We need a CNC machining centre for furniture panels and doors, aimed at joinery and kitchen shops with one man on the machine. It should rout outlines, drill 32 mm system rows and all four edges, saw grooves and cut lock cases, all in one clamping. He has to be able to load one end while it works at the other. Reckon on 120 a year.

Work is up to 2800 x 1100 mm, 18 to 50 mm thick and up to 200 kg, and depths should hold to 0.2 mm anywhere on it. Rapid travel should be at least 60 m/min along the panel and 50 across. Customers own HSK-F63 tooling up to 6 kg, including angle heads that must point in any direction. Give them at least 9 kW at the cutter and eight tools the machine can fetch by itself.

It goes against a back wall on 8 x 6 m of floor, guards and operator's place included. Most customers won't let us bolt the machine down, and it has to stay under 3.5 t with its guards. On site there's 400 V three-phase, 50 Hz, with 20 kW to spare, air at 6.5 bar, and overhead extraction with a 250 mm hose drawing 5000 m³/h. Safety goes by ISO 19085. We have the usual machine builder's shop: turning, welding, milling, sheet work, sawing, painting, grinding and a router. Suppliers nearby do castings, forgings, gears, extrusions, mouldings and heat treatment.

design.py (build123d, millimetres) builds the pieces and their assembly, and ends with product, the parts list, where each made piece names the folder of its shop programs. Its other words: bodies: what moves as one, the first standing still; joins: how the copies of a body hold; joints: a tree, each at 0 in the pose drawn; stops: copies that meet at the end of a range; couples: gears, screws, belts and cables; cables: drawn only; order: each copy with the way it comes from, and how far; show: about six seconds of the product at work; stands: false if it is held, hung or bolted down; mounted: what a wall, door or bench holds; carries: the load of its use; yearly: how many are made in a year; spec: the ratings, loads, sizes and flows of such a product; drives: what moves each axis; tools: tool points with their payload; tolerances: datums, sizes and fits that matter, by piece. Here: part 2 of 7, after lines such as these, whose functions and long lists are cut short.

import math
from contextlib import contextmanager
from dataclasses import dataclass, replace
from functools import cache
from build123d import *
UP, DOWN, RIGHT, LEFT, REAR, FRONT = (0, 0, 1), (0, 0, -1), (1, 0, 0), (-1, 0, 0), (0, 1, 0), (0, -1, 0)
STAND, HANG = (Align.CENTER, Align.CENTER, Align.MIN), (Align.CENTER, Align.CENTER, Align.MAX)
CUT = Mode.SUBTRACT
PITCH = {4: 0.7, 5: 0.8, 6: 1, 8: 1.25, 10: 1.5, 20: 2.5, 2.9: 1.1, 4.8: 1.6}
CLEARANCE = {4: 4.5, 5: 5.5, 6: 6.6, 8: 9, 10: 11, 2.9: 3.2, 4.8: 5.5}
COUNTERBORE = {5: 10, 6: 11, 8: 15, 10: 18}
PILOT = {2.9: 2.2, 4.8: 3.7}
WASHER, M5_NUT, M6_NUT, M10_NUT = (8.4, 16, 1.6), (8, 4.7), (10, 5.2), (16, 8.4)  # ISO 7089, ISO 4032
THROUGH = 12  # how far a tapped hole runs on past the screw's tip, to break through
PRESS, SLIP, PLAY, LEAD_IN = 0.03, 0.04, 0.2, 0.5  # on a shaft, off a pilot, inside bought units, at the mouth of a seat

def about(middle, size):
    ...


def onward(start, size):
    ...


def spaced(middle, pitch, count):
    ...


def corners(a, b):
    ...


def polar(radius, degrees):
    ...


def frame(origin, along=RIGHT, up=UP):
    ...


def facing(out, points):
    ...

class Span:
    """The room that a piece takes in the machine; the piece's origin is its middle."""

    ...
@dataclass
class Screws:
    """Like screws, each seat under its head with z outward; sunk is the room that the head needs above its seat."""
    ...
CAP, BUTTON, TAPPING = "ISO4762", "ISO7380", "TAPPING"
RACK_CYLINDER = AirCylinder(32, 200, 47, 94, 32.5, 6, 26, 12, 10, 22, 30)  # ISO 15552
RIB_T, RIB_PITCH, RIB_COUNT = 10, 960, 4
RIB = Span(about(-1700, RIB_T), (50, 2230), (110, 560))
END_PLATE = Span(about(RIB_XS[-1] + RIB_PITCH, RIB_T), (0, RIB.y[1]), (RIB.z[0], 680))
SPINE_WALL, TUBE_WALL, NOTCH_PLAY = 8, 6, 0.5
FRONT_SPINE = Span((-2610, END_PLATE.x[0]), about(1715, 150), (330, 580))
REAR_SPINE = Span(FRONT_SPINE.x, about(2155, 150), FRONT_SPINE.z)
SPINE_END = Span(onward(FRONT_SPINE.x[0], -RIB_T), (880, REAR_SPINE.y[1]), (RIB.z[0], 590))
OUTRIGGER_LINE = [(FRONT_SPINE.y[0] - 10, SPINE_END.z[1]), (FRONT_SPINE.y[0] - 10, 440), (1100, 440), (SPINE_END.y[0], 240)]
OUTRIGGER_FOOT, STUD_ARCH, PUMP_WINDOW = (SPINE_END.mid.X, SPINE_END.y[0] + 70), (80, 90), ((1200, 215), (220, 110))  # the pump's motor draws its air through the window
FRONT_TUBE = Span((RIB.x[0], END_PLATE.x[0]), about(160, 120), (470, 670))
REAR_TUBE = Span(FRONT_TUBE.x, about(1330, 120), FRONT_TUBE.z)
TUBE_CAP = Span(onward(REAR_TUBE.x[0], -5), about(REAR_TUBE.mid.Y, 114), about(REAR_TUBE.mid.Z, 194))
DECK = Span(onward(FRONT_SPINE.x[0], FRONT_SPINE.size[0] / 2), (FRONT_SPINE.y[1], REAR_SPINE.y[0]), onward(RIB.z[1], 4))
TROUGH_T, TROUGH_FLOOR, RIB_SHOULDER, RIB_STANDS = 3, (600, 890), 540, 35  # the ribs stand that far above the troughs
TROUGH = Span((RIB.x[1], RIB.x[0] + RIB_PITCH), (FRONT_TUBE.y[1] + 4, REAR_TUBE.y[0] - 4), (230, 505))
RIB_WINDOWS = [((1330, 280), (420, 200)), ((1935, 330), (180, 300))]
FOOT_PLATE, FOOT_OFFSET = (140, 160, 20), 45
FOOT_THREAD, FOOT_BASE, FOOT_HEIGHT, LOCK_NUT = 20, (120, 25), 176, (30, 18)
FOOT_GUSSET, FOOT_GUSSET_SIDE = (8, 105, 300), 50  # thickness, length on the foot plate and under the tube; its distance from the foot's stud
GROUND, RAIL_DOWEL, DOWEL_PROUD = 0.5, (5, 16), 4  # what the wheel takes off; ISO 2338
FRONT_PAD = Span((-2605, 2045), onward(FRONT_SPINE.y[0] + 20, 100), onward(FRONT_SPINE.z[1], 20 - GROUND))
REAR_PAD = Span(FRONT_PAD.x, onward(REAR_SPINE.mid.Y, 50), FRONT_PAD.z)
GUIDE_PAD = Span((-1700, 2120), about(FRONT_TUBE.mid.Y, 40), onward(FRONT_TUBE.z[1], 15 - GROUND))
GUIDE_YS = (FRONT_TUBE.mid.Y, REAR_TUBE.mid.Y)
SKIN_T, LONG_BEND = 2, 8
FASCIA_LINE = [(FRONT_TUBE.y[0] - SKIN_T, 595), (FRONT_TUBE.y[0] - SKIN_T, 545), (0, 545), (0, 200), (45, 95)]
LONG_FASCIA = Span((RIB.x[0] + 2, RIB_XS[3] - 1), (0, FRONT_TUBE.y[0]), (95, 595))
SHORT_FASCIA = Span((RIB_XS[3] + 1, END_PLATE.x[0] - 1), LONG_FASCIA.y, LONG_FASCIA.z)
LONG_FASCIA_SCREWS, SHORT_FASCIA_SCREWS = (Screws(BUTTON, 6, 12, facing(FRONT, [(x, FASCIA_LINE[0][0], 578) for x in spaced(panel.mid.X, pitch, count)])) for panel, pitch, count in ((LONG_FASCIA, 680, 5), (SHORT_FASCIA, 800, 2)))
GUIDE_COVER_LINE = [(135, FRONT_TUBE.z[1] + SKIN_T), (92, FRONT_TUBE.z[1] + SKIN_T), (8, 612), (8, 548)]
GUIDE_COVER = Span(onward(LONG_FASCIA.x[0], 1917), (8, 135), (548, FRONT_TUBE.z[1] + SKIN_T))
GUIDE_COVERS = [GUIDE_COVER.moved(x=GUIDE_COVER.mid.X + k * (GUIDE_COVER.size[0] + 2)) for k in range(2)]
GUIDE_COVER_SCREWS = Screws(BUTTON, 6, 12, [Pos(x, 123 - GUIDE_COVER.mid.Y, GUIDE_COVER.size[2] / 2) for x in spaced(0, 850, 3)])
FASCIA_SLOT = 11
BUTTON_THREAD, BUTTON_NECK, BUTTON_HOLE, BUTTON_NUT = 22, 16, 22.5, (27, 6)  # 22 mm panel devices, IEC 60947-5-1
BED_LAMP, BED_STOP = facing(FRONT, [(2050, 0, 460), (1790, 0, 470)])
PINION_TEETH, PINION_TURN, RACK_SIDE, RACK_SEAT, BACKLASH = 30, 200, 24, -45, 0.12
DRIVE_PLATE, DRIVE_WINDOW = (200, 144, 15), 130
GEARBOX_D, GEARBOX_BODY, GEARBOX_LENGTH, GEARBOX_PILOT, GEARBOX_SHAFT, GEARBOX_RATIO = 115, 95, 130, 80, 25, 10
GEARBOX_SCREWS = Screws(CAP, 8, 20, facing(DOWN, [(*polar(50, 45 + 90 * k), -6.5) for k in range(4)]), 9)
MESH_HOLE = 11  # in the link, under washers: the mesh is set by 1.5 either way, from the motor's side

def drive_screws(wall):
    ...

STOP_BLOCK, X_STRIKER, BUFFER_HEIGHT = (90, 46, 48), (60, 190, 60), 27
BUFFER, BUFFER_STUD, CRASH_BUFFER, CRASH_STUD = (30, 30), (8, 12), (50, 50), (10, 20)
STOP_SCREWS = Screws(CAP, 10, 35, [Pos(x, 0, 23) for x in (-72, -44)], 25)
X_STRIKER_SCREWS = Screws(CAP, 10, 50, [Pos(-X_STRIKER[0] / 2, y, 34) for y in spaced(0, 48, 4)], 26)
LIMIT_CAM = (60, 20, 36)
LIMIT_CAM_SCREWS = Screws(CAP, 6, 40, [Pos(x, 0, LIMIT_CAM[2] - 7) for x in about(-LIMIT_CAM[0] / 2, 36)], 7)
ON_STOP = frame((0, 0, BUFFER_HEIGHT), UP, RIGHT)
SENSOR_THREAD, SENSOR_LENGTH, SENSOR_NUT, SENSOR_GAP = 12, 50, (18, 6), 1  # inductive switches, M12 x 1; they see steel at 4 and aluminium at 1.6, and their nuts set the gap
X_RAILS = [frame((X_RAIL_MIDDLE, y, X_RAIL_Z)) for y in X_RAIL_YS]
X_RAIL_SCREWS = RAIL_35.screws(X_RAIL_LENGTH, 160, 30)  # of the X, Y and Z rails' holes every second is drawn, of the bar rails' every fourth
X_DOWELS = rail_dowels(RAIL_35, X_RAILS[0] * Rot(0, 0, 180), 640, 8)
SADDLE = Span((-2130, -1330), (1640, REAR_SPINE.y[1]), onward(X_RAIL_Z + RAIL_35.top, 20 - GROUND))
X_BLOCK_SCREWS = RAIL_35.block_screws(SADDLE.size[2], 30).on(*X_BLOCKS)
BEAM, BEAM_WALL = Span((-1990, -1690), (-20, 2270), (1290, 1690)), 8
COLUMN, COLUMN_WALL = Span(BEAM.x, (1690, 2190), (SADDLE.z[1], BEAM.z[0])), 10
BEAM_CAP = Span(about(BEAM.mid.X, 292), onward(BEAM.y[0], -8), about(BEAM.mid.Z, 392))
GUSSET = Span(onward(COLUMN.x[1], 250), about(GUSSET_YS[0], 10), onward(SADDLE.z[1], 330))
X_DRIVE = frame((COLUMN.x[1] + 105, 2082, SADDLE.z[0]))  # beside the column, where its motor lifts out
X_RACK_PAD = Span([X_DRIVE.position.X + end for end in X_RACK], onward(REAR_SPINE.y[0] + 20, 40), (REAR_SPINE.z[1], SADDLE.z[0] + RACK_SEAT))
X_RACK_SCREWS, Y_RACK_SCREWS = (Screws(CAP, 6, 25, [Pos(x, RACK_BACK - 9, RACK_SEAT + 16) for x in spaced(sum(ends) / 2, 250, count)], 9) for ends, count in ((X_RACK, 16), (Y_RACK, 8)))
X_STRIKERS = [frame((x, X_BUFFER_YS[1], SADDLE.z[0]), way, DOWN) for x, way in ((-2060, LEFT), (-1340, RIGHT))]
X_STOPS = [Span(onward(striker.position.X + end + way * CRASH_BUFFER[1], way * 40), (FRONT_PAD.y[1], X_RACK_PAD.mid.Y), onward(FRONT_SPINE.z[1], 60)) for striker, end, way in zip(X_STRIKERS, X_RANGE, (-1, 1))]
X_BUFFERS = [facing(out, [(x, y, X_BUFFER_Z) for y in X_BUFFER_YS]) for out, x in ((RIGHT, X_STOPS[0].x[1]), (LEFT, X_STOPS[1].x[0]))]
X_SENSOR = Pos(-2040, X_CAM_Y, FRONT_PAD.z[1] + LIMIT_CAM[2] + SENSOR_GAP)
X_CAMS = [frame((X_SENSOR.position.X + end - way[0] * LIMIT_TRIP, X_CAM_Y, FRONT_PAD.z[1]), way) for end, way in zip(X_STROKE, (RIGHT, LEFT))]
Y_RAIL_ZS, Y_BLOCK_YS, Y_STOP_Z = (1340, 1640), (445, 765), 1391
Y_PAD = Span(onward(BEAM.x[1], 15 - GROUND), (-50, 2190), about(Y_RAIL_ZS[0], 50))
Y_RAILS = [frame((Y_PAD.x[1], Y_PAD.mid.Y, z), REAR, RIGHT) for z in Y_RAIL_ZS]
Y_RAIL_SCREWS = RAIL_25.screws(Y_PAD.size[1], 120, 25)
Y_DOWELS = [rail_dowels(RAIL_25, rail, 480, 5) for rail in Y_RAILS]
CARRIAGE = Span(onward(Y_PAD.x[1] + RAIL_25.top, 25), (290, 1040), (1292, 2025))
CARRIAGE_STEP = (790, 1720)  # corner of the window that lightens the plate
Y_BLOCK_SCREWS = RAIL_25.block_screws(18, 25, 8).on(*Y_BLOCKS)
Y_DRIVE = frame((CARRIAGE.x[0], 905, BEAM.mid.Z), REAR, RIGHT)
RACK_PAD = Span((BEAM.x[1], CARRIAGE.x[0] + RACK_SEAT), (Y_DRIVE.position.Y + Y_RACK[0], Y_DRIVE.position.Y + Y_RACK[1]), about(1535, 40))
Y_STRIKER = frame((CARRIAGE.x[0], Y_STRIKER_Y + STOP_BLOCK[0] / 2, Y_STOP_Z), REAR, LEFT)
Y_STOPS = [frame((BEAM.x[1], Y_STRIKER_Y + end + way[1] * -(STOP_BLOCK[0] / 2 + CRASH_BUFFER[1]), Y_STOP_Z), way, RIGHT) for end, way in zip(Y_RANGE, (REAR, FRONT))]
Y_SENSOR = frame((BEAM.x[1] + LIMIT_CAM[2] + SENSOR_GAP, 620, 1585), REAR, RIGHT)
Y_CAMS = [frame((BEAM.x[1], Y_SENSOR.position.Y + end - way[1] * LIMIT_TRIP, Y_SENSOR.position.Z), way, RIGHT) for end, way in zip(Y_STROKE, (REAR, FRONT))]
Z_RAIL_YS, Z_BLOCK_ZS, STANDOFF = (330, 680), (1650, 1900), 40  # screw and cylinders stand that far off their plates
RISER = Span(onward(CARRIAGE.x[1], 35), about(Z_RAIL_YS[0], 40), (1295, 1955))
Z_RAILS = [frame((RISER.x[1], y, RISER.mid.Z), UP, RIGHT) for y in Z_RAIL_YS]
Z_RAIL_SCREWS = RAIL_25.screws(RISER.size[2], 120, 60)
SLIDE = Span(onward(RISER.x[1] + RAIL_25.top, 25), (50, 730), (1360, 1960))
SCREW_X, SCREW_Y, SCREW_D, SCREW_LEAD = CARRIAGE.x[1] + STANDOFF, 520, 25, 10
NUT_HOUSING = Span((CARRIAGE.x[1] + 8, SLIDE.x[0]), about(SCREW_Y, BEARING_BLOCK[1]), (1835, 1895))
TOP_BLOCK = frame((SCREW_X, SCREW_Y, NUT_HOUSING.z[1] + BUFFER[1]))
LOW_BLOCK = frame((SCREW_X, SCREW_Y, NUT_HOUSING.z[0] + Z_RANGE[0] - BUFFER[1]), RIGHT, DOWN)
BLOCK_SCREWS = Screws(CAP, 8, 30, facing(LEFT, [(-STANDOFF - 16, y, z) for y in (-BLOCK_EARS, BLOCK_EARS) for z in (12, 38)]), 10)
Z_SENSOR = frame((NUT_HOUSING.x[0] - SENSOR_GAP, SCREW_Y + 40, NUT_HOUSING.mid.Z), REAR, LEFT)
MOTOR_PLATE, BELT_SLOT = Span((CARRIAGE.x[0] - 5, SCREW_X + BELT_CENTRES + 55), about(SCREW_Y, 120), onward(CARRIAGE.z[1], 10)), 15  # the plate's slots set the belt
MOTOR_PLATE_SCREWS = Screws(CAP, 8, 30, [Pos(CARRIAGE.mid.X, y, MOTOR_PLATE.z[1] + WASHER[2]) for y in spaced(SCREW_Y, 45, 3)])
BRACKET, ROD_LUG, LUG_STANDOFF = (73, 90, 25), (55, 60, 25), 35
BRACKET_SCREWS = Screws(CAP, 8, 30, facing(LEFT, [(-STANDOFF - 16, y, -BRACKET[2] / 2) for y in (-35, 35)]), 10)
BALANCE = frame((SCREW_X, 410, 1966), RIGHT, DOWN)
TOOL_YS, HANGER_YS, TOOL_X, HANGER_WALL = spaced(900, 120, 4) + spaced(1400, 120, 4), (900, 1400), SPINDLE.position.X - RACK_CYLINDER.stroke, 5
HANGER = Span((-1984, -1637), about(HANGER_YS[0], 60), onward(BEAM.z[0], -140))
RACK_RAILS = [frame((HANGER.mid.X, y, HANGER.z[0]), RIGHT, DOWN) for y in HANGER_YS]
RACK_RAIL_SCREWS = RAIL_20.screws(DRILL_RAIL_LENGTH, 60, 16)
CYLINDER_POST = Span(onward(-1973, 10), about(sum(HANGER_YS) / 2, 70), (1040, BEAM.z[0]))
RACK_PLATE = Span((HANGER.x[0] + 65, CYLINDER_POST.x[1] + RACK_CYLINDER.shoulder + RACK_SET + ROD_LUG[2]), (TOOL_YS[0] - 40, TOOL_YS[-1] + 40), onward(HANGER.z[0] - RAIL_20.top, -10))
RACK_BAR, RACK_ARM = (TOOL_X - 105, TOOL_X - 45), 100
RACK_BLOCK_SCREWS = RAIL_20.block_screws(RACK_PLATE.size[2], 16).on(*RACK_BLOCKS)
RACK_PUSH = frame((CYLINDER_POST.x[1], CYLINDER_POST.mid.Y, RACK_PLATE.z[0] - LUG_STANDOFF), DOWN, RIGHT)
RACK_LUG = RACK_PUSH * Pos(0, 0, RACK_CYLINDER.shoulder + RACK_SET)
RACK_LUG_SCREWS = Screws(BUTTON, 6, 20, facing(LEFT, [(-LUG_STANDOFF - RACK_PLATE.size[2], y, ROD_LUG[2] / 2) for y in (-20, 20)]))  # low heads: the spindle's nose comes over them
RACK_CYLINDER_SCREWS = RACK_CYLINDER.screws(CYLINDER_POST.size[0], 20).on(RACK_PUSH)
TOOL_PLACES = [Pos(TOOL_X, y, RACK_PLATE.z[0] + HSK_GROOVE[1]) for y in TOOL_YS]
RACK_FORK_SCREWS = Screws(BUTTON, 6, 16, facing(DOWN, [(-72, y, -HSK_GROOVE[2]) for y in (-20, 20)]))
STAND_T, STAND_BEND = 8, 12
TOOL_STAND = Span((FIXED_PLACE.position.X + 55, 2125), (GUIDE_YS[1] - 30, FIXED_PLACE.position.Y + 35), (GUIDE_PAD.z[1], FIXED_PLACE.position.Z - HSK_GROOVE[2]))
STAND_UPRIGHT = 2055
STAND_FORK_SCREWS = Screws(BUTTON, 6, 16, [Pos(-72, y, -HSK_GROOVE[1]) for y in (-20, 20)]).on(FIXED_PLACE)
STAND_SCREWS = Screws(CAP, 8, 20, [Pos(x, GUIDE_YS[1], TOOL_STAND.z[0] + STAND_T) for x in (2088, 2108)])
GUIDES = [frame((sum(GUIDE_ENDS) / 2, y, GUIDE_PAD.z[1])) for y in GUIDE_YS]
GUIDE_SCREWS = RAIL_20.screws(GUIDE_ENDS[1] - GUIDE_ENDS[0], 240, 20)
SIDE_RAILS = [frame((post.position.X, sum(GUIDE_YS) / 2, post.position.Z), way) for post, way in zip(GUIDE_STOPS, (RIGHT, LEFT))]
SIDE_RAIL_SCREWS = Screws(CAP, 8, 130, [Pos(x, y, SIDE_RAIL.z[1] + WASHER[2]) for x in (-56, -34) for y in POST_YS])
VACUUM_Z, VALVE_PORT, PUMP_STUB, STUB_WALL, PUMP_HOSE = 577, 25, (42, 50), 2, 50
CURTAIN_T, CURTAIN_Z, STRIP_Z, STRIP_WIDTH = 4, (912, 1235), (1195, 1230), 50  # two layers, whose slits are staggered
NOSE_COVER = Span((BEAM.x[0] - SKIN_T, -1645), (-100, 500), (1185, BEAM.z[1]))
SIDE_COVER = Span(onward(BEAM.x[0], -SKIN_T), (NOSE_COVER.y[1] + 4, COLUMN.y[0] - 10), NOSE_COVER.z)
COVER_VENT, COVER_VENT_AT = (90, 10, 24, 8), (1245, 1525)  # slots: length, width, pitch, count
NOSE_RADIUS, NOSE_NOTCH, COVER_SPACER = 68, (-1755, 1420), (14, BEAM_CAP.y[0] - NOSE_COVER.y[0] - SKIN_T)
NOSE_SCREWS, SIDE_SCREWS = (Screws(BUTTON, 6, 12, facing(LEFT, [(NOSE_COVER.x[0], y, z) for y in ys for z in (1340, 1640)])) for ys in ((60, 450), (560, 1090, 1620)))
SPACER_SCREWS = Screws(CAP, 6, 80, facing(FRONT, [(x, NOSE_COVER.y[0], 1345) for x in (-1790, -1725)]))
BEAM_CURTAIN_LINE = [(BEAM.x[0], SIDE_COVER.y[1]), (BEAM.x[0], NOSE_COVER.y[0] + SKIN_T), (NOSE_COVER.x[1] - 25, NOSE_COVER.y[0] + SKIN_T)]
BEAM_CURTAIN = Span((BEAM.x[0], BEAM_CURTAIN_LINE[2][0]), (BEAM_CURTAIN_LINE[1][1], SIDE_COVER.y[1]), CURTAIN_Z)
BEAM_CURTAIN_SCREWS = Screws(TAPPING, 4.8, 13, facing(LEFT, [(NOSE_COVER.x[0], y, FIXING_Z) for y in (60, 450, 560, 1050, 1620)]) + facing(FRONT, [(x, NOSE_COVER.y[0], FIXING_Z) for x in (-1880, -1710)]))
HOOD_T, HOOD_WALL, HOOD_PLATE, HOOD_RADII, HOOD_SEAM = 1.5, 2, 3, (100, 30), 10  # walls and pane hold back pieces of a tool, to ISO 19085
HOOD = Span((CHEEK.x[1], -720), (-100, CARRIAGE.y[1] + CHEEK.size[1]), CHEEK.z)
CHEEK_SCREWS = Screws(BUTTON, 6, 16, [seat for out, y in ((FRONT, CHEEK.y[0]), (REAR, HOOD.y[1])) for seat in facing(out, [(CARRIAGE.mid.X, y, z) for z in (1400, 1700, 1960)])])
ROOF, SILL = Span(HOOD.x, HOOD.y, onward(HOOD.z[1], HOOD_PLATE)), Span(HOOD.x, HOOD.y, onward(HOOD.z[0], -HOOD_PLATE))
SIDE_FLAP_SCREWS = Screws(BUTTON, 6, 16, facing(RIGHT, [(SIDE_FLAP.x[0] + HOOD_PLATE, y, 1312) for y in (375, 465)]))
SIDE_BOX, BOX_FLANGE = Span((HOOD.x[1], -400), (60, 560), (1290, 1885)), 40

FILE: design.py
SIDE_BOX_SCREWS = Screws(TAPPING, 4.8, 13, facing(RIGHT, [(SIDE_BOX.x[0] + HOOD_T, y, z) for y in about(SIDE_BOX.mid.Y, SIDE_BOX.size[1] + 50) for z in about(SIDE_BOX.mid.Z, 480)]))
BOX_PORTS = [(470, 1790), (260, 1700)]  # cable holes from the hood into the side box
BOARD, BOARD_HOLES, BOARD_SPACER = (120, 80, 1.6), (110, 70), (6, 6)
PLUG_ROW, SENSOR_PLUGS = 28, (24, -24, 38)  # from the board's middle: the two rows of sockets, and those of the home switches and the laser
ON_BOARD = frame((HOOD.x[1] + BOARD_SPACER[1], 420, 1620), REAR, RIGHT)
BOARD_SCREWS = Screws(TAPPING, 2.9, 13, [Pos(x, y, BOARD[2]) for x, y in corners(*BOARD_HOLES)])

# Units that hang on a wall by two ears: width, height, depth; the frame lies on the wall, z outward
EAR, EAR_T = 16, 3
VALVE_ISLAND, VACUUM_VALVE, AIR_UNIT, GREASE_PUMP = (260, 90, 70), (72, 110, 60), (130, 190, 75), (90, 200, 90)
SERVO_DRIVE, INVERTER, CONTROLLER, CONTACTOR, SAFETY_RELAY, POWER_SUPPLY, BREAKER, COMPUTER = (70, 220, 190), (170, 220, 190), (120, 220, 190), (55, 90, 100), (68, 100, 115), (90, 120, 120), (110, 110, 100), (190, 330, 90)
DRILL_INVERTER, PUMP_CONTACTOR, DISTRIBUTOR = (90, 220, 190), (45, 80, 90), (70, 30, 25)


def ear_screws(unit, kind=BUTTON, d=5, length=10):
    return Screws(kind, d, length, [Pos(0, y, EAR_T) for y in about(0, unit[1] + EAR)])


HEAD_VALVES = frame((HOOD.x[1], 300, 1440), REAR, RIGHT)
HEAD_VALVE_SCREWS = ear_screws(VALVE_ISLAND, TAPPING, 4.8, 13).on(HEAD_VALVES)
BED_VALVES = frame((-2100, FRONT_SPINE.y[0], 455), RIGHT, FRONT)
VACUUM_VALVES = [frame((x, REAR_TUBE.y[1], VACUUM_Z), UP, REAR) for x in (-1590, 1990)]  # one for each field, sealed over its port
ON_AIR_UNIT, ON_GREASE_PUMP = (frame((SPINE_END.x[0], y, 400), FRONT, LEFT) for y in (1870, 2020))
# Each moving link has a grease distributor. The carriage's tubes pass through its plate, and the slide's end on drillings to the carriages and the nut
GANTRY_GREASE, CARRIAGE_GREASE, SLIDE_GREASE = frame((-1850, 1900, SADDLE.z[0]), RIGHT, DOWN), frame((CARRIAGE.x[1], 620, 1760), REAR, RIGHT), frame((SLIDE.x[1], 470, 1920), REAR, RIGHT)
GREASE_HOLE, GREASE_WAY = 9, 3.2
CARRIAGE_HOLES = facing(RIGHT, [(CARRIAGE.x[1], y, z) for y, z in ((592, Y_RAIL_ZS[0]), (602, Y_RAIL_ZS[1]), (636, Y_RAIL_ZS[1]), (642, BEAM.mid.Z), (650, Y_RAIL_ZS[0]))])
SLIDE_PORTS = facing(RIGHT, [(SLIDE.x[1], y, z) for y in Z_RAIL_YS for z in Z_BLOCK_ZS] + [(SLIDE.x[1], SCREW_Y, NUT_HOUSING.z[1] - 15)])


@dataclass
class Chain:
    """An energy chain: its bracket lies on z = 0, and it runs off toward -x."""
    width: int
    height: int
    radius: int
    towed: int
    laid: int
    pitch = 75
    cheek = 8
    bracket = 50
    lift = SKIN_T + 0.5  # of the laid run, over what carries the anchor

    @property
    def brackets(self):
        """A straight chain has a bracket at each end."""
        return [-self.bracket / 2] + [self.pins()[-2][0]] * (not self.radius)

    @property
    def screws(self):
        return Screws(BUTTON, 6, 12, [Pos(x, y, 4) for x in self.brackets for y in about(0, self.width - 50)])

    @property
    def anchor(self):
        return Pos(self.laid - self.towed, 0, -2 * self.radius - self.lift)

    @property
    def anchor_screws(self):
        return Screws(BUTTON, 6, 12, [Pos(self.bracket / 2, y, SKIN_T) for y in about(0, self.width - 50)])

    def pins(self):
        """(x, z) of the links' pins, from the bracket round the bend."""
        def run(a, b):
            count = round(abs(b - a) / self.pitch)
            return [a + (b - a) * k / count for k in range(count + 1)] if count else []

        level, steps = self.height / 2, round(math.pi * self.radius / self.pitch)
        bend = [polar(self.radius, 90 + 180 * k / steps) for k in range(1, steps)]
        return [(x, level) for x in run(-self.bracket / 2, -self.towed)] + [(x - self.towed, z + level - self.radius) for x, z in bend] + [(x, level - 2 * self.radius) for x in run(-self.towed, self.laid - self.towed)]


X_CHAIN, RISER_CHAIN, Y_CHAIN, Z_CHAIN = Chain(170, 50, 165, 280, 1785), Chain(170, 50, 0, 780, 0), Chain(200, 55, 200, 450, 725), Chain(110, 40, 110, 500, 170)
X_TOW = frame((SADDLE.x[0], 2328, SADDLE.z[1]))
CHAIN_TAB = ((SADDLE.x[0] - 60, SADDLE.x[0] + 60), X_TOW.position.Y + X_CHAIN.width / 2)
X_TRAY, TRAY_LIP = Span((-2580, -560), onward(REAR_SPINE.y[1], 196), (SADDLE.z[1] - 2 * X_CHAIN.radius - X_CHAIN.lift - SKIN_T, 440)), 48
X_TRAY_SCREWS = Screws(BUTTON, 6, 12, facing(REAR, [(x, SKIN_T - X_TRAY.size[1] / 2, 32) for x in spaced(0, 620, 4)]))
X_TRAY_HOLE = 7.5  # wide, as the outer screws lie far apart
ON_COLUMN = frame((COLUMN.x[0], 2080, 920), DOWN, LEFT)
Y_TRAY = Span(about(-1810, 224), (40, 2000), onward(BEAM.z[1], 48))
Y_TRAY_SCREWS = Screws(BUTTON, 6, 12, [Pos(Y_TRAY.mid.X, y, Y_TRAY.z[0] + SKIN_T) for y in about(Y_TRAY.mid.Y, 1700)])
Y_TOW = frame((Y_TRAY.mid.X, 740, Y_TRAY.z[0] + SKIN_T + Y_CHAIN.lift + 2 * Y_CHAIN.radius), REAR)
ARM_T = 6
Y_ARM = Span((Y_TRAY.x[0] + 10, CARRIAGE.x[0]), (640, 750), (1930, Y_TOW.position.Z))
Y_ARM_SCREWS = Screws(CAP, 8, 20, facing(LEFT, [(CARRIAGE.x[0] - ARM_T, y, 1985) for y in about(Y_ARM.mid.Y, 70)]))
Z_TOW = frame((-1295, 400, 1800), DOWN, REAR)
Z_ARM = Span((SLIDE.x[1], -1240), (300, Z_TOW.position.Y), (1730, 1860))
Z_ARM_SCREWS = Screws(CAP, 8, 20, facing(RIGHT, [(SLIDE.x[1] + ARM_T, 335, z) for z in about(Z_ARM.mid.Z, 80)]))
ROOF_NOTCH, CHAIN_SLOT = ((MOTOR_PLATE.x[1] + 15), about(SCREW_Y, 150)), ((Z_TOW.position.X, 310), (122, 280))
ROOF_PORTS = [(-1480, 905), (-900, 850)]
X_ANCHOR, Y_ANCHOR, Z_ANCHOR = (tow * chain.anchor for tow, chain in ((X_TOW, X_CHAIN), (Y_TOW, Y_CHAIN), (Z_TOW, Z_CHAIN)))
CHAIN_BEARER = Span((-1400, -1235), onward(Z_ANCHOR.position.Y, -ARM_T), about(Z_ANCHOR.position.Z - 10, 80))
POST, POST_WALL = Span(onward(CHAIN_BEARER.x[0], 40), onward(CHAIN_BEARER.y[0], -40), (ROOF.z[1], 2410)), 2

# ---- Control cabinet at the bed's left end
CABINET = Span((SPINE_END.x[0], RIB.x[0]), (0, 600), (183, 767))
CABINET_FLOOR, CABINET_LID = Span(CABINET.x, CABINET.y, onward(CABINET.z[0], -3)), Span(CABINET.x, CABINET.y, onward(CABINET.z[1], 3))
DOOR_RADIUS, DOOR_RETURN, CORNER_POST, CABLE_SLOT = 50, 75, 20, (780, 50)
POST_SPOTS = [(x, y) for y, xs in ((12, (-2604, -1775)), (588, (-2604, -1721))) for x in xs]
CABINET_POST = Span(about(POST_SPOTS[0][0], CORNER_POST), about(POST_SPOTS[0][1], CORNER_POST), CABINET.z)
PLINTH, PLINTH_YS, PLINTH_FEET = Span((CABINET.x[0], CABINET.x[1] - 30), (0, 60), onward(CABINET_FLOOR.z[0], -20)), (30, 570), 720
MOUNTING_PLATE = Span(about(CABINET.mid.X, 890), onward(POST_SPOTS[2][1] - CORNER_POST / 2, -5), (265, 700))
LID_SCREWS = Screws(BUTTON, 6, 12, [Pos(x, y, CABINET_LID.z[1]) for x, y in POST_SPOTS])
DOOR_SCREWS = Screws(BUTTON, 6, 12, facing(FRONT, [(x, 0, z) for x, _ in POST_SPOTS[:2] for z in about(CABINET.mid.Z, 460)]))
SHELL_SCREWS = Screws(BUTTON, 6, 12, facing(REAR, [(x, CABINET.y[1], z) for x, _ in POST_SPOTS[2:] for z in about(CABINET.mid.Z, 460)]))
CABINET_SCREWS = Screws(CAP, 8, 12, facing(LEFT, [(CABINET.x[1] - SKIN_T, y, 260) for y in (150, 400)]))
UPPER_ROW, LOWER_ROW, LOOM_Z = 560, 350, 230  # the drives have 100 of air above them
CABINET_UNITS = {"Main breaker": (BREAKER, LOWER_ROW, (-2520,)), "Contactor": (CONTACTOR, LOWER_ROW, (-2420, -2345)), "Pump contactor": (PUMP_CONTACTOR, LOWER_ROW, (-2280,)), "Safety relay": (SAFETY_RELAY, LOWER_ROW, (-2065,)), "Power supply": (POWER_SUPPLY, LOWER_ROW, (-1975,)),
                 "Servo drive": (SERVO_DRIVE, UPPER_ROW, (-2200, -2110, -2020, -1930)), "Spindle inverter": (INVERTER, UPPER_ROW, (-2350,)), "Drill inverter": (DRILL_INVERTER, UPPER_ROW, (-2500,)), "Motion controller": (CONTROLLER, UPPER_ROW, (-1815,))}
CABINET_PLACES = {name: [frame((x, MOUNTING_PLATE.y[0], z), RIGHT, FRONT) for x in xs] for name, (_, z, xs) in CABINET_UNITS.items()}
CABINET_UNIT_SCREWS = [ear_screws(CABINET_UNITS[name][0]).on(*places) for name, places in CABINET_PLACES.items()]
FAN, VENT, VENTS, ON_SLOT = (150, 50), 116, [(160, 400), (440, 660)], frame((CABINET.mid.X, CABINET.y[1], LOOM_Z), RIGHT, REAR)  # vents: inlet, outlet
GRILLES, GRILLE, LOUVRE = [frame((CABINET.x[0], *vent), FRONT, LEFT) for vent in VENTS], (150, 14, 3), (10, 13)  # side, depth, grip; slot, pitch
ON_FAN, GRILLE_SCREWS = frame((CABINET.x[0] + SKIN_T, *VENTS[0]), REAR, RIGHT), Screws(CAP, 5, 12, [Pos(x, y, GRILLE[2]) for x, y in corners(130, 130)], GRILLE[1] - GRILLE[2])
SEAL_GAP, SEAL_NIP = 3, 0.4  # edge seals: the gap that they fill, and how far they are drawn into what they press
DOOR_LINE = [(CABINET.x[0], 0), (CABINET.x[1], 0), (CABINET.x[1], DOOR_RETURN)]
SHELL_LINE = [(CABINET.x[1], DOOR_RETURN + SEAL_GAP), (CABINET.x[1], CABINET.y[1]), (CABINET.x[0], CABINET.y[1]), (CABINET.x[0], SKIN_T + SEAL_GAP)]
ISOLATOR, ISOLATOR_BODY = frame((CABINET.x[0], 250, 620), FRONT, LEFT), (70, 75)
# Earth points, bare of paint: each frame lies on the metal, with x along its lead. Loose sheets have a clinch stud, the frames a screw
EARTH_LUG, EARTH_STUD = (12, 1, 6, 22), (6, 16)  # ring, thickness, barrel, reach
SHEET_EARTHS = {"Cabinet door": (frame((-2540, SKIN_T, 250), UP, REAR), SKIN_T), "Cabinet shell": (frame((CABINET.x[0] + SKIN_T, 380, 250), UP, RIGHT), SKIN_T), "Cabinet lid": (frame((-2500, 240, CABINET.z[1]), REAR, DOWN), CABINET_LID.size[2])}
BED_EARTH, GANTRY_EARTH, CARRIAGE_EARTH = frame((-1915, FRONT_SPINE.y[0], 400), DOWN, FRONT), frame((COLUMN.x[0], 1950, 830), DOWN, LEFT), frame((CARRIAGE.x[0], 955, 1995), UP, LEFT)
EARTH_SCREW = Screws(BUTTON, 6, 12, [Pos(0, 0, EARTH_LUG[1])])
PUMP, ON_PUMP = (640, 300, 300), Pos(-2270, 1200, 0)

# ---- Mats, pedals and fences; the hall's wall closes the rear
MAT_Y, MAT_T, MIDDLE_MAT, OUTER_MAT, DIVIDER, TRIM = (-1700, -230), 14, 1740, 2000, 30, (60, 3)
MAT_EDGE = MIDDLE_MAT / 2 + DIVIDER + OUTER_MAT
TRIM_LENGTH = 2 * MAT_EDGE / 4
TRIM_ANCHORS = Screws(BUTTON, 6, 30, [Pos(x, 18, MAT_T) for x in about(0, 1100)])
TRIMS = [frame((x, y, 0), way) for y, way in zip(MAT_Y, (LEFT, RIGHT)) for x in spaced(0, TRIM_LENGTH, 4)]
PEDAL, PEDALS = (150, 190, 120), [frame((-1990, -400, MAT_T), (1, -0.3, 0)), frame((1640, -360, MAT_T), (1, -0.4, 0))]
FENCE_X, FENCE_POST, FENCE_WALL, FENCE_HEIGHT, FENCE_FOOT = 3120, 50, 3, 2200, (200, 90, 12)
FENCE_BAYS, FENCE_FRONTS, PANEL_Z, FENCE_FRAME, MESH = (650, 1140, 1140, 1140), (-1350, -1210), (150, 2190), 20, (22, 110, 3)  # 19 wide openings are safe from 120, ISO 13857; the head stays 235 from the mesh
FENCE_SIDES = [(frame((-FENCE_X, FENCE_FRONTS[0], 0), LEFT), -1), (frame((FENCE_X, FENCE_FRONTS[1], 0)), 1)]
FENCE_POSTS = [side * Pos(0, way * sum(FENCE_BAYS[:k]), 0) for side, way in FENCE_SIDES for k in range(len(FENCE_BAYS) + 1)]
FENCE_PANELS = [(bay, side * Pos(0, way * (sum(FENCE_BAYS[:k]) + bay / 2), 0)) for side, way in FENCE_SIDES for k, bay in enumerate(FENCE_BAYS)]
FENCE_TAB, TAB_ZS, TAB_OFFSET = (4, 30), (400, 1940), 11
RIVET_NUT, RIVET_HEAD, RIVET_NECK = (9, 14), (13, 1.5), (7.2, 7.5)  # M6: diameter and length of body, head and unthreaded neck
RIVET_SEATS = facing(RIGHT, [(FENCE_POST / 2, y, z) for y in (-TAB_OFFSET, TAB_OFFSET) for z in TAB_ZS])
FENCE_ANCHORS = Screws(CAP, 10, 50, [Pos(x, 0, FENCE_FOOT[2]) for x in about(0, 150)])


def tab_screws(ys):
    return Screws(BUTTON, 6, 20, facing(RIGHT, [(FENCE_POST / 2 + RIVET_HEAD[1] + FENCE_TAB[0], y, z) for y in ys for z in TAB_ZS]))


# ---- Console, in its own frame: x toward the operator
CONSOLE = Pos(-2850, -2120, 0) * Rot(0, 0, -7.5)
BASE_TUBE, BASE_WALL, BASE_YS = Span((-227, 352), about(-258, 50), (80, 130)), 4, (-258, 258)
CROSS_TUBE = Span(about(-10, 120), (BASE_TUBE.y[1], -BASE_TUBE.y[1]), BASE_TUBE.z)
CASTOR_XS, CASTOR_STEM, CASTOR_WHEEL, CASTOR_TRAIL = about(BASE_TUBE.mid.X, 510), (10, 15), (50, 18), 20
DESK = Span((-72, 400), about(0, 556), (850, 1168))
DESK_LINE = [(DESK.x[1], 1002), (155, 1002), (128, DESK.z[1]), (DESK.x[0], DESK.z[1]), (DESK.x[0], DESK.z[0] + SKIN_T)]
PEDESTAL, PEDESTAL_WALL, PEDESTAL_LEAN = 100, 3, 10
DESK_BEARER = Span((-10, 370), about(0, 160), onward(DESK.z[0], -6))
PEDESTAL_RISE = DESK_BEARER.z[0] - CROSS_TUBE.z[1]
ON_PEDESTAL = Pos(CROSS_TUBE.mid.X + PEDESTAL_RISE / 2 * math.tan(math.radians(PEDESTAL_LEAN)), 0, CROSS_TUBE.z[1] + PEDESTAL_RISE / 2) * Rot(0, PEDESTAL_LEAN, 0)
TIE_BAR, SCREEN_ARM_X = 16, 62
TIE_SPOTS = [(-45, DESK.z[1] - 10), (SCREEN_ARM_X, DESK.z[1] - 10), (185, DESK_LINE[0][1] - 10), (-45, DESK.z[0] + 10), (365, DESK.z[0] + 10)]
DESK_SIDE = Span(DESK.x, onward(DESK.y[0], -SKIN_T), DESK.z)
DESK_SIDES = [DESK_SIDE.place, DESK_SIDE.moved(y=-DESK_SIDE.mid.Y)]
DESK_SCREWS = Screws(BUTTON, 5, 12, [seat for out in (FRONT, REAR) for seat in facing(out, [(x, -out[1] * DESK_SIDE.y[0], z) for x, z in TIE_SPOTS])])
GRIP, GRIP_SLANT, GRIP_AT = (120, 45, 18), -42, (330, 918)
GRIPS = [frame((GRIP_AT[0], -out[1] * DESK_SIDE.y[0], GRIP_AT[1]), (polar(1, GRIP_SLANT)[0], 0, polar(1, GRIP_SLANT)[1]), out) for out in (FRONT, REAR)]
GRIP_SCREWS = Screws(BUTTON, 6, 16, facing(DOWN, [(x, 0, -SKIN_T) for x in about(0, GRIP[0])]))
SLOPE = Vector(DESK_LINE[2][0] - DESK_LINE[1][0], 0, DESK_LINE[2][1] - DESK_LINE[1][1]).normalized()
ON_SLOPE = frame(((DESK_LINE[1][0] + DESK_LINE[2][0]) / 2, 0, (DESK_LINE[1][1] + DESK_LINE[2][1]) / 2), REAR, (SLOPE.Z, 0, -SLOPE.X))
OVERLAY = (530, 140, 1)
DESK_BUTTONS = {"Red button": [(-200, 25), (90, 25)], "Override knob": [(-110, 20)], "Black button": [(0, 25), (170, 25), (-20, -35), (60, -35)]}
DESK_STOP = Pos(-12, -205, DESK.z[1])
ARM_D, ARM_WALL, ARM_BEND, ARM_RISE, ARM_LEAN, ARM_LENGTH = 30, 2, 90, 80, 20, 340
SCREEN_ARMS = [Pos(SCREEN_ARM_X, y, DESK.z[1]) for y in (-246, 246)]
SCREEN_PLATE, SCREEN, VESA = (510, 130, 4), (390, 330, 42), 100  # VESA 100
ON_ARMS = Pos(SCREEN_ARM_X, 0, DESK.z[1] + ARM_RISE) * Rot(0, -ARM_LEAN, 0) * frame((ARM_D / 2, 0, ARM_LENGTH - SCREEN_PLATE[1] / 2), REAR, RIGHT)
SCREEN_DROP, BEZEL, KEY_PITCH = 75, 26, 19
SCREEN_SCREWS = Screws(BUTTON, 4, 12, facing(DOWN, [(x, y, 0) for x, y in corners(VESA, VESA)]))
KEYBOARD, ON_KEYBOARD, MOUSE, ON_MOUSE = (150, 400, 22), Pos(312, -55, DESK_LINE[0][1]), (105, 60, 34), Pos(290, 205, DESK_LINE[0][1])
ON_COMPUTER = Pos(250, 0, DESK.z[0] + SKIN_T)
COMPUTER_SCREWS = ear_screws(COMPUTER, TAPPING, 4.8, 13).on(ON_COMPUTER)
CONDUIT_D, CONDUIT_PORT, DESK_PORTS = 32, frame((-PEDESTAL / 2, 0, -315), REAR, LEFT), [(10, 0, DESK.z[1]), (200, -55, DESK_LINE[0][1])]
TRAY_PORT = Pos(2 * ON_PEDESTAL.position.X - CROSS_TUBE.mid.X, 0, DESK.z[0] + SKIN_T)


# ---- Features that many pieces share
def pin(d, z0, z1, mode=Mode.ADD, at=(0, 0)):
    """A round boss or hole along z."""
    with Locations((*at, min(z0, z1))):
        Cylinder(d / 2, abs(z1 - z0), align=STAND, mode=mode)


def bore(place, seats, d, depth):
    """Holes from each seat inward; place is where the piece stands among the seats."""
    with Locations(*(place.inverse() * seat for seat in seats)):
        Cylinder(d / 2, depth, align=HANG, mode=CUT)


def clear(place, *sets):
    """Clearance holes for the screws, counterbored where their heads are sunk."""
    for screws in sets:
        bore(place, screws.seats, CLEARANCE[screws.d], screws.length)
        if screws.sunk:
            bore(place, [seat * Pos(0, 0, screws.sunk) for seat in screws.seats], COUNTERBORE[screws.d], screws.sunk)


def tap(place, *sets, past=None):
    """Tapped or pilot holes for the screws, three pitches deeper than their tips."""
    for screws in sets:
        bore(place, screws.seats, PILOT.get(screws.d, screws.d), screws.length + (past or 3 * PITCH[screws.d]))


def lead_in(d, z, way=-1, at=(0, 0)):
    """Chamfers the mouth of a seat that opens at z and runs that way."""
    with Locations(Pos(*at, z) * Rot(0 if way > 0 else 180, 0, 0)):
        Cone(d / 2 + LEAD_IN, d / 2, LEAD_IN, align=STAND, mode=CUT)


def box_section(width, height, wall):
    """A hollow section to EN 10219."""
    with BuildSketch() as section:
        RectangleRounded(width, height, 2 * wall)
        RectangleRounded(width - 2 * wall, height - 2 * wall, wall, mode=CUT)
    return section.sketch


def hollow(span, axis, wall):
    k = "xyz".index(axis)
    section = box_section(*(size for i, size in enumerate(span.size) if i != k), wall)
    extrude({"x": Plane.YZ, "y": Plane.XZ, "z": Plane.XY}[axis] * section, amount=span.size[k] / 2, both=True)


def beside(points, gap):
    """The polyline that runs gap to the left of the points."""
    ways = [(Vector(b) - Vector(a)).normalized() for a, b in zip(points, points[1:])]
    lefts = [Vector(-way.Y, way.X) for way in (ways[0], *ways, ways[-1])]
    return [Vector(point) + (a + b) * (gap / (1 + a.dot(b))) for point, a, b in zip(points, lefts, lefts[1:])]


def folded(points, thickness, *radii):
    """The section of a sheet that lies to the left of the points, with those inside radii."""
    near, far = beside(points, 0), beside(points, thickness)
    leftward = [(b - a).cross(c - b).Z > 0 for a, b, c in zip(near, near[1:], near[2:])]
    radii = radii * len(leftward) if len(radii) == 1 else radii
    with BuildSketch() as section:
        with BuildLine():
            FilletPolyline(*near, radius=[r + thickness * left for r, left in zip(radii, leftward)])
            FilletPolyline(*far, radius=[r + thickness * (not left) for r, left in zip(radii, leftward)])
            Line(near[0], far[0])
            Line(near[-1], far[-1])
        make_face()
    return section.sketch


def outline(points, radius=0):
    """A polygon whose corners have that radius, or one each."""
    with BuildSketch() as shape:
        with BuildLine():
            Polyline(*points, close=True)
        make_face()
        for point, r in zip(points, radius if isinstance(radius, (list, tuple)) else [radius] * len(points)):
            if r:
                fillet(shape.vertices().sort_by_distance(Vector(point))[0], r)
    return shape.sketch


def oblong(x, y, radius=0):
    return outline([(x[0], y[0]), (x[1], y[0]), (x[1], y[1]), (x[0], y[1])], radius)


def spur(module, teeth):
    """An involute wheel of 20 degrees, with a tooth on +x."""
    pitch, pressure = module * teeth / 2, math.radians(20)
    base, tip, root = pitch * math.cos(pressure), pitch + module, pitch - 1.25 * module

    def half(radius):
        roll = math.acos(min(1, base / radius))
        return math.degrees((math.pi * module - BACKLASH) / 4 / pitch + math.tan(pressure) - pressure - math.tan(roll) + roll)

    foot = max(base, root)
    flanks = [[polar(r, side * half(r)) for r in (foot, (foot + tip) / 2, tip)] for side in (-1, 1)]
    with BuildSketch() as tooth:
        with BuildLine():
            for flank in flanks:
                ThreePointArc(*flank)
            Line(flanks[0][2], flanks[1][2])
            Polyline(flanks[0][0], *(polar(root - module, side * half(foot)) for side in (-1, 1)), flanks[1][0])
        make_face()
    with BuildSketch() as wheel:
        Circle(root)
        with PolarLocations(0, teeth):
            add(tooth.sketch)
    return wheel.sketch


HERE = Location()


# ---- Bed
@cache
def make_rib():
    steps = [(REAR_SPINE.y[1], REAR_SPINE.z[0]), (REAR_SPINE.y[0] - NOTCH_PLAY, REAR_SPINE.z[0]), (REAR_SPINE.y[0] - NOTCH_PLAY, RIB.z[1]), (FRONT_SPINE.y[1] + NOTCH_PLAY, RIB.z[1]), (FRONT_SPINE.y[1] + NOTCH_PLAY, FRONT_SPINE.z[0])]
    steps += [(FRONT_SPINE.y[0] - NOTCH_PLAY, FRONT_SPINE.z[0]), (FRONT_SPINE.y[0] - NOTCH_PLAY, RIB_SHOULDER), (REAR_TUBE.y[1] + NOTCH_PLAY, RIB_SHOULDER), (REAR_TUBE.y[1] + NOTCH_PLAY, REAR_TUBE.z[0])]
    steps += [(REAR_TUBE.y[0] - NOTCH_PLAY, REAR_TUBE.z[0]), (REAR_TUBE.y[0] - NOTCH_PLAY, RIB_SHOULDER), *((y, TROUGH.z[0] + RIB_STANDS) for y in TROUGH_FLOOR[::-1])]
    steps += [(FRONT_TUBE.y[1] + NOTCH_PLAY, RIB_SHOULDER), (FRONT_TUBE.y[1] + NOTCH_PLAY, FRONT_TUBE.z[0]), (RIB.y[0], FRONT_TUBE.z[0])]
    with BuildPart() as rib:
        with BuildSketch(RIB.side("x")):
            add(outline([(RIB.y[0], RIB.z[0]), (RIB.y[1], RIB.z[0]), *steps], 5))
            for middle, size in RIB_WINDOWS:
                with Locations(middle):
                    RectangleRounded(*size, 50, mode=CUT)
        extrude(amount=RIB_T)
        tap(RIB.place, CABINET_SCREWS)
    return rib.part


@cache
def make_end_plate():
    with BuildPart() as plate:
        with BuildSketch(END_PLATE.side("x")):
            (front, rear), (low, high), step = END_PLATE.y, END_PLATE.z, REAR_TUBE.y[1] + 20
            add(outline([(FASCIA_LINE[-1][0] - 6, low), (rear, low), (rear, SPINE_END.z[1]), (step + 90, SPINE_END.z[1]), (step, high), (GUIDE_COVER_LINE[1][0], high), (front, GUIDE_COVER_LINE[2][1]), FASCIA_LINE[-2]], 10))
        extrude(amount=RIB_T)
    return plate.part


@cache
def make_spine_end():
    with BuildPart() as plate:
        with BuildSketch(SPINE_END.side("x")):
            (front, rear), (low, high) = SPINE_END.y, SPINE_END.z
            add(outline([(front, low), (rear, low), (rear, high), *OUTRIGGER_LINE], 10))
            with Locations((OUTRIGGER_FOOT[1], low)):
                RectangleRounded(STUD_ARCH[0], 2 * STUD_ARCH[1], 30, mode=CUT)
            with Locations(PUMP_WINDOW[0]):
                RectangleRounded(*PUMP_WINDOW[1], 50, mode=CUT)
        extrude(amount=RIB_T)
        tap(SPINE_END.place, ear_screws(AIR_UNIT).on(ON_AIR_UNIT), ear_screws(GREASE_PUMP).on(ON_GREASE_PUMP), past=THROUGH)
    return plate.part


@cache
def make_front_spine():
    with BuildPart() as tube:
        hollow(FRONT_SPINE, "x", SPINE_WALL)
        tap(FRONT_SPINE.place, ear_screws(VALVE_ISLAND).on(BED_VALVES), EARTH_SCREW.on(BED_EARTH))
    return tube.part


@cache
def make_rear_spine():
    with BuildPart() as tube:
        hollow(REAR_SPINE, "x", SPINE_WALL)
        tap(REAR_SPINE.place, X_TRAY_SCREWS.on(X_TRAY.place))
    return tube.part


@cache
def make_front_tube():
    with BuildPart() as tube:
        hollow(FRONT_TUBE, "x", TUBE_WALL)
        tap(FRONT_TUBE.place, LONG_FASCIA_SCREWS, SHORT_FASCIA_SCREWS, GUIDE_COVER_SCREWS.on(*GUIDE_COVERS))
    return tube.part


@cache
def make_vacuum_tube():
    """The rear table tube, which is also the vacuum reservoir."""
    with BuildPart() as tube:
        hollow(REAR_TUBE, "x", TUBE_WALL)
        bore(REAR_TUBE.place, VACUUM_VALVES, VALVE_PORT, THROUGH)
        tap(REAR_TUBE.place, ear_screws(VACUUM_VALVE).on(*VACUUM_VALVES))
    return tube.part


@cache
def make_tube_cap():
    with BuildPart() as cap:
        with BuildSketch(TUBE_CAP.side("x")):
            add(oblong(TUBE_CAP.y, TUBE_CAP.z, 9))
            with Locations((TUBE_CAP.mid.Y, VACUUM_Z)):
                Circle(PUMP_STUB[0] / 2 - STUB_WALL, mode=CUT)
        extrude(amount=TUBE_CAP.size[0])
    return cap.part


@cache
def make_pump_stub():
    return round_tube(PUMP_STUB, STUB_WALL)


@cache
def make_deck():
    with BuildPart() as deck:
        Box(*DECK.size)
    return deck.part


@cache
def make_trough():
    with BuildPart() as trough:
        with BuildSketch(TROUGH.side("x")):
            add(folded([(TROUGH.y[0], TROUGH.z[1]), *((y, TROUGH.z[0]) for y in TROUGH_FLOOR), (TROUGH.y[1], TROUGH.z[1])], TROUGH_T, LONG_BEND))
        extrude(amount=TROUGH.size[0])
    return trough.part


@cache
def make_foot_plate():
    with BuildPart() as plate:
        with BuildSketch():
            RectangleRounded(*FOOT_PLATE[:2], 12)
        extrude(amount=-FOOT_PLATE[2])
        Hole(FOOT_THREAD / 2)
    return plate.part


def foot_gusset(tube):
    """It stands on the foot plate, against the rib, and reaches along the underside of the tube."""
    (thick, toe, reach), height, snipe = FOOT_GUSSET, tube.z[0] - RIB.z[0], 15
    with BuildPart() as gusset:
        with BuildSketch(Plane.XZ):
            Polygon((snipe, 0), (toe, 0), (toe, snipe), (reach, height - snipe), (reach, height), (snipe, height), (0, height - snipe), (0, snipe), align=None)
        extrude(amount=thick / 2, both=True)
    return gusset.part


@cache
def make_front_foot_gusset():
    return foot_gusset(FRONT_TUBE)


@cache
def make_rear_foot_gusset():
    return foot_gusset(REAR_SPINE)

@cache
def make_front_pad():
    with BuildPart() as pad:
        Box(*FRONT_PAD.size)
        bore(FRONT_PAD.place, X_DOWELS, RAIL_DOWEL[0], DOWEL_PROUD + FRONT_PAD.size[2])
        tap(FRONT_PAD.place, X_RAIL_SCREWS.on(X_RAILS[0]), LIMIT_CAM_SCREWS.on(*X_CAMS), past=THROUGH)
    return pad.part


@cache
def make_rear_pad():
    with BuildPart() as pad:
        Box(*REAR_PAD.size)
        tap(REAR_PAD.place, X_RAIL_SCREWS.on(X_RAILS[1]), past=THROUGH)
    return pad.part


@cache
def make_x_rack_pad():
    with BuildPart() as pad:
        Box(*X_RACK_PAD.size)
        tap(X_RACK_PAD.place, X_RACK_SCREWS.on(X_DRIVE), past=2 * THROUGH)
    return pad.part


@cache
def make_guide_pad():
    with BuildPart() as pad:
        Box(*GUIDE_PAD.size)
        tap(GUIDE_PAD.moved(y=GUIDE_YS[1]), GUIDE_SCREWS.on(GUIDES[1]), SIDE_RAIL_SCREWS.on(*SIDE_RAILS), STAND_SCREWS, past=THROUGH)
    return pad.part


def fascia(span, screws, devices):
    with BuildPart() as panel:
        with BuildSketch(span.side("x")):
            add(folded(FASCIA_LINE, SKIN_T, LONG_BEND))
        extrude(amount=span.size[0])
        with BuildSketch(span.side("y")), Locations(*((seat.position.X, seat.position.Z) for seat in screws.seats)):
            SlotOverall(FASCIA_SLOT, CLEARANCE[screws.d])
        extrude(amount=SKIN_T, mode=CUT)
        if devices:
            bore(span.place, devices, BUTTON_HOLE, SKIN_T)
    return panel.part


@cache
def make_long_fascia():
    return fascia(LONG_FASCIA, LONG_FASCIA_SCREWS, [])


@cache
def make_short_fascia():
    return fascia(SHORT_FASCIA, SHORT_FASCIA_SCREWS, [BED_LAMP, BED_STOP])


@cache
def make_guide_cover():
    with BuildPart() as cover:
        with BuildSketch(GUIDE_COVER.side("x")):
            add(folded(GUIDE_COVER_LINE, SKIN_T, LONG_BEND))
        extrude(amount=GUIDE_COVER.size[0])
        clear(HERE, GUIDE_COVER_SCREWS)
    return cover.part


@cache
def make_x_chain_tray():
    (front, rear), (low, high) = X_TRAY.y, X_TRAY.z
    with BuildPart() as tray:
        with BuildSketch(X_TRAY.side("x")):
            add(folded([(front, high), (front, low), (rear, low), (rear, low + TRAY_LIP)], SKIN_T, LONG_BEND))
        extrude(amount=X_TRAY.size[0])
        bore(HERE, X_TRAY_SCREWS.seats, X_TRAY_HOLE, SKIN_T)
        clear(X_TRAY.place, X_CHAIN.anchor_screws.on(X_ANCHOR))
    return tray.part


@cache
def make_stop_block():
    with BuildPart() as block:
        Box(*STOP_BLOCK, align=(Align.MAX, Align.CENTER, Align.MIN))
        clear(HERE, STOP_SCREWS)
        bore(HERE, [ON_STOP], CRASH_STUD[0], CRASH_STUD[1] + 5)
    return block.part


@cache
def make_x_stop_bar():
    with BuildPart() as bar:
        Box(*X_STOPS[0].size)
        bore(X_STOPS[0].place, X_BUFFERS[0], CRASH_STUD[0], X_STOPS[0].size[0])
    return bar.part


@cache
def make_x_striker():
    with BuildPart() as block:
        Box(*X_STRIKER, align=(Align.MAX, Align.CENTER, Align.MIN))
        clear(HERE, X_STRIKER_SCREWS)
    return block.part


@cache
def make_limit_cam():
    with BuildPart() as cam:
        Box(*LIMIT_CAM, align=(Align.MAX, Align.CENTER, Align.MIN))
        clear(HERE, LIMIT_CAM_SCREWS)
    return cam.part


# ---- Saddle, column and beam
@cache
def make_saddle():
    (left, right), (front, rear), ((tab_left, tab_right), tab_rear) = SADDLE.x, SADDLE.y, CHAIN_TAB
    with BuildPart() as saddle:
        with BuildSketch(SADDLE.side("z")):
            add(outline([(left, front), (right, front), (right, rear), (tab_right, rear), (tab_right, tab_rear), (tab_left, tab_rear), (tab_left, rear), (left, rear - 60)], 12))
            with Locations(tuple(X_DRIVE.position)[:2]):
                RectangleRounded(DRIVE_WINDOW, DRIVE_WINDOW, 12, mode=CUT)
        extrude(amount=SADDLE.size[2])
        clear(SADDLE.place, X_BLOCK_SCREWS)
        bore(SADDLE.place, drive_screws(SADDLE.size[2]).on(X_DRIVE).seats, MESH_HOLE, SADDLE.size[2] + WASHER[2])
        tap(SADDLE.place, X_STRIKER_SCREWS.on(*X_STRIKERS), X_CHAIN.screws.on(X_TOW), ear_screws(DISTRIBUTOR).on(GANTRY_GREASE), past=THROUGH + 2)
        bore(SADDLE.place, [X_SENSOR * Pos(0, 0, SENSOR_LENGTH)], SENSOR_THREAD + 0.5, SENSOR_LENGTH)
    return saddle.part


@cache
def make_column():
    with BuildPart() as column:
        hollow(COLUMN, "z", COLUMN_WALL)
        tap(COLUMN.place, RISER_CHAIN.screws.on(ON_COLUMN), EARTH_SCREW.on(GANTRY_EARTH), past=THROUGH)
    return column.part


@cache
def make_gusset():
    (left, right), (low, high), nose = GUSSET.x, GUSSET.z, 20
    with BuildPart() as gusset:
        with BuildSketch(GUSSET.side("y")):
            Polygon((left + nose, low), (right, low), (right, low + nose), (left + nose, high), (left, high), (left, low + nose), align=None)
        extrude(amount=GUSSET.size[1])
    return gusset.part


@cache
def make_beam():
    with BuildPart() as beam:
        hollow(BEAM, "y", BEAM_WALL)
        tap(BEAM.place, NOSE_SCREWS, SIDE_SCREWS, Y_TRAY_SCREWS, STOP_SCREWS.on(*Y_STOPS), LIMIT_CAM_SCREWS.on(*Y_CAMS), Y_CHAIN.anchor_screws.on(Y_ANCHOR), RISER_CHAIN.screws.on(ON_COLUMN))
    return beam.part


@cache
def make_beam_cap():
    with BuildPart() as cap:
        with BuildSketch(BEAM_CAP.side("y")):
            add(oblong(BEAM_CAP.x, BEAM_CAP.z, 12))
            with Locations((BEAM_CAP.mid.X, BEAM_CAP.mid.Z)):
                Circle(20, mode=CUT)  # vent
        extrude(amount=BEAM_CAP.size[1])
        tap(BEAM_CAP.place, SPACER_SCREWS)
    return cap.part


@cache
def make_y_rail_pad():
    with BuildPart() as pad:
        Box(*Y_PAD.size)
        bore(Y_PAD.place, Y_DOWELS[0], RAIL_DOWEL[0], DOWEL_PROUD + Y_PAD.size[0])
        tap(Y_PAD.place, Y_RAIL_SCREWS.on(Y_RAILS[0]), past=THROUGH)
    return pad.part


@cache
def make_y_rack_pad():
    with BuildPart() as pad:
        Box(*RACK_PAD.size)
        tap(RACK_PAD.place, Y_RACK_SCREWS.on(Y_DRIVE), past=THROUGH)
    return pad.part


@cache
def make_drive_plate():
    with BuildPart() as plate:
        with BuildSketch():
            RectangleRounded(*DRIVE_PLATE[:2], 10)
        extrude(amount=-DRIVE_PLATE[2])
        Hole(GEARBOX_PILOT / 2)
        lead_in(GEARBOX_PILOT, 0)
        clear(HERE, GEARBOX_SCREWS)
        tap(HERE, drive_screws(0))
    return plate.part


@cache
def make_y_chain_tray():
    (left, right), (low, high) = Y_TRAY.x, Y_TRAY.z
    with BuildPart() as tray:
        with BuildSketch(Y_TRAY.side("y")):
            add(folded([(left, high), (left, low), (right, low), (right, high)], SKIN_T, LONG_BEND))
        extrude(amount=Y_TRAY.size[1])
        clear(Y_TRAY.place, Y_TRAY_SCREWS, Y_CHAIN.anchor_screws.on(Y_ANCHOR))
    return tray.part


@cache
def make_beam_nose_cover():
    (left, right), (front, rear) = NOSE_COVER.x, NOSE_COVER.y
    with BuildPart() as cover:
        with BuildSketch(NOSE_COVER.side("z")):
            add(folded([(left, rear), (left, front), (right, front)], SKIN_T, NOSE_RADIUS))
        extrude(amount=NOSE_COVER.size[2])
        with BuildSketch(NOSE_COVER.side("y")):
            (x, z), top = NOSE_NOTCH, NOSE_COVER.z[1] + 10
            add(outline([(x, z), (right + 10, z), (right + 10, top), (x + 65, top), (x + 65, z + 200), (x, z + 140)], 8))
        extrude(amount=NOSE_COVER.size[1], mode=CUT)
        clear(NOSE_COVER.place, NOSE_SCREWS, SPACER_SCREWS, BEAM_CURTAIN_SCREWS)
    return cover.part


@cache
def make_beam_side_cover():
    with BuildPart() as cover:
        with BuildSketch(SIDE_COVER.side("x")):
            add(oblong(SIDE_COVER.y, SIDE_COVER.z, 4))
            with Locations(COVER_VENT_AT), GridLocations(0, COVER_VENT[2], 1, COVER_VENT[3]):
                SlotOverall(*COVER_VENT[:2], mode=CUT)
        extrude(amount=SKIN_T)
        clear(SIDE_COVER.place, SIDE_SCREWS, BEAM_CURTAIN_SCREWS)
    return cover.part


def clamp_strip(span, line, radius, screws):
    with BuildPart() as strip:
        with BuildSketch(span.side("z", STRIP_Z[0] - span.z[0])):
            add(folded(beside(line, CURTAIN_T), SKIN_T, radius - CURTAIN_T - SKIN_T))
        extrude(amount=STRIP_Z[1] - STRIP_Z[0])
        tap(span.place, screws)
    return strip.part


@cache
def make_beam_curtain_strip():
    return clamp_strip(BEAM_CURTAIN, BEAM_CURTAIN_LINE, NOSE_RADIUS, BEAM_CURTAIN_SCREWS)


# ---- Tool rack
@cache
def make_rack_hanger():
    with BuildPart() as hanger:
        hollow(HANGER, "x", HANGER_WALL)
        tap(HANGER.place, RACK_RAIL_SCREWS.on(RACK_RAILS[0]))
    return hanger.part


@cache
def make_cylinder_post():
    with BuildPart() as post:
        with BuildSketch(CYLINDER_POST.side("x")):
            add(oblong(CYLINDER_POST.y, CYLINDER_POST.z, (10, 10, 0, 0)))
            with Locations(tuple(RACK_PUSH.position)[1:]):
                Circle(RACK_CYLINDER.collar / 2 + 0.5, mode=CUT)
        extrude(amount=CYLINDER_POST.size[0])
        clear(CYLINDER_POST.place, RACK_CYLINDER_SCREWS)
    return post.part


@cache
def make_rack_plate():
    with BuildPart() as plate:
        with BuildSketch(RACK_PLATE.side("z")) as comb:
            add(oblong(RACK_BAR, RACK_PLATE.y))
            for y in HANGER_YS:
                add(oblong((RACK_PLATE.x[0], RACK_BAR[0]), about(y, RACK_ARM)))
            add(oblong((RACK_BAR[1], RACK_PLATE.x[1]), about(RACK_PLATE.mid.Y, ROD_LUG[1] + 4)))
            fillet(comb.vertices(), 6)
        extrude(amount=RACK_PLATE.size[2])
        clear(RACK_PLATE.place, RACK_BLOCK_SCREWS, RACK_LUG_SCREWS.on(RACK_LUG))
        tap(RACK_PLATE.place, RACK_FORK_SCREWS.on(*TOOL_PLACES), past=THROUGH)
    return plate.part


@cache
def make_tool_stand():
    (left, right), (low, high) = TOOL_STAND.x, TOOL_STAND.z
    with BuildPart() as stand:
        with BuildSketch(TOOL_STAND.side("y")):
            add(folded([(left, high - STAND_T), (STAND_UPRIGHT, high - STAND_T), (STAND_UPRIGHT, low), (right, low)], STAND_T, STAND_BEND))
        extrude(amount=TOOL_STAND.size[1])
        clear(TOOL_STAND.place, STAND_SCREWS)
        tap(TOOL_STAND.place, STAND_FORK_SCREWS)
    return stand.part


# ---- Carriage and Z axis
@cache
def make_carriage_plate():
    with BuildPart() as plate:
        with BuildSketch(CARRIAGE.side("x")):
            add(oblong(CARRIAGE.y, CARRIAGE.z, 10))
            add(oblong(about(Y_DRIVE.position.Y, DRIVE_WINDOW), about(Y_DRIVE.position.Z, DRIVE_WINDOW), 12), mode=CUT)
            add(oblong((CARRIAGE_STEP[0], CARRIAGE.y[1] - 60), (CARRIAGE_STEP[1], CARRIAGE.z[1] - 50), 30), mode=CUT)
        extrude(amount=CARRIAGE.size[0])
        clear(CARRIAGE.place, Y_BLOCK_SCREWS, BLOCK_SCREWS.on(TOP_BLOCK, LOW_BLOCK), BRACKET_SCREWS.on(BALANCE))
        tap(CARRIAGE.place, Z_RAIL_SCREWS.on(*Z_RAILS), STOP_SCREWS.on(Y_STRIKER), Y_ARM_SCREWS, MOTOR_PLATE_SCREWS, CHEEK_SCREWS, EARTH_SCREW.on(CARRIAGE_EARTH), SIDE_FLAP_SCREWS, ear_screws(DISTRIBUTOR).on(CARRIAGE_GREASE))
        bore(CARRIAGE.place, [CARRIAGE_GREASE, *CARRIAGE_HOLES], GREASE_HOLE, CARRIAGE.size[0])
        bore(CARRIAGE.place, drive_screws(CARRIAGE.size[0]).on(Y_DRIVE).seats, MESH_HOLE, CARRIAGE.size[0] + WASHER[2])
        bore(CARRIAGE.place, [sensor * Pos(0, 0, SENSOR_LENGTH) for sensor in (Y_SENSOR, Z_SENSOR)], SENSOR_THREAD + 0.5, SENSOR_LENGTH)
    return plate.part


@cache
def make_rail_riser():
    with BuildPart() as riser:
        Box(*RISER.size)
        clear(RISER.place, replace(Z_RAIL_SCREWS, sunk=0).on(Z_RAILS[0]))
    return riser.part
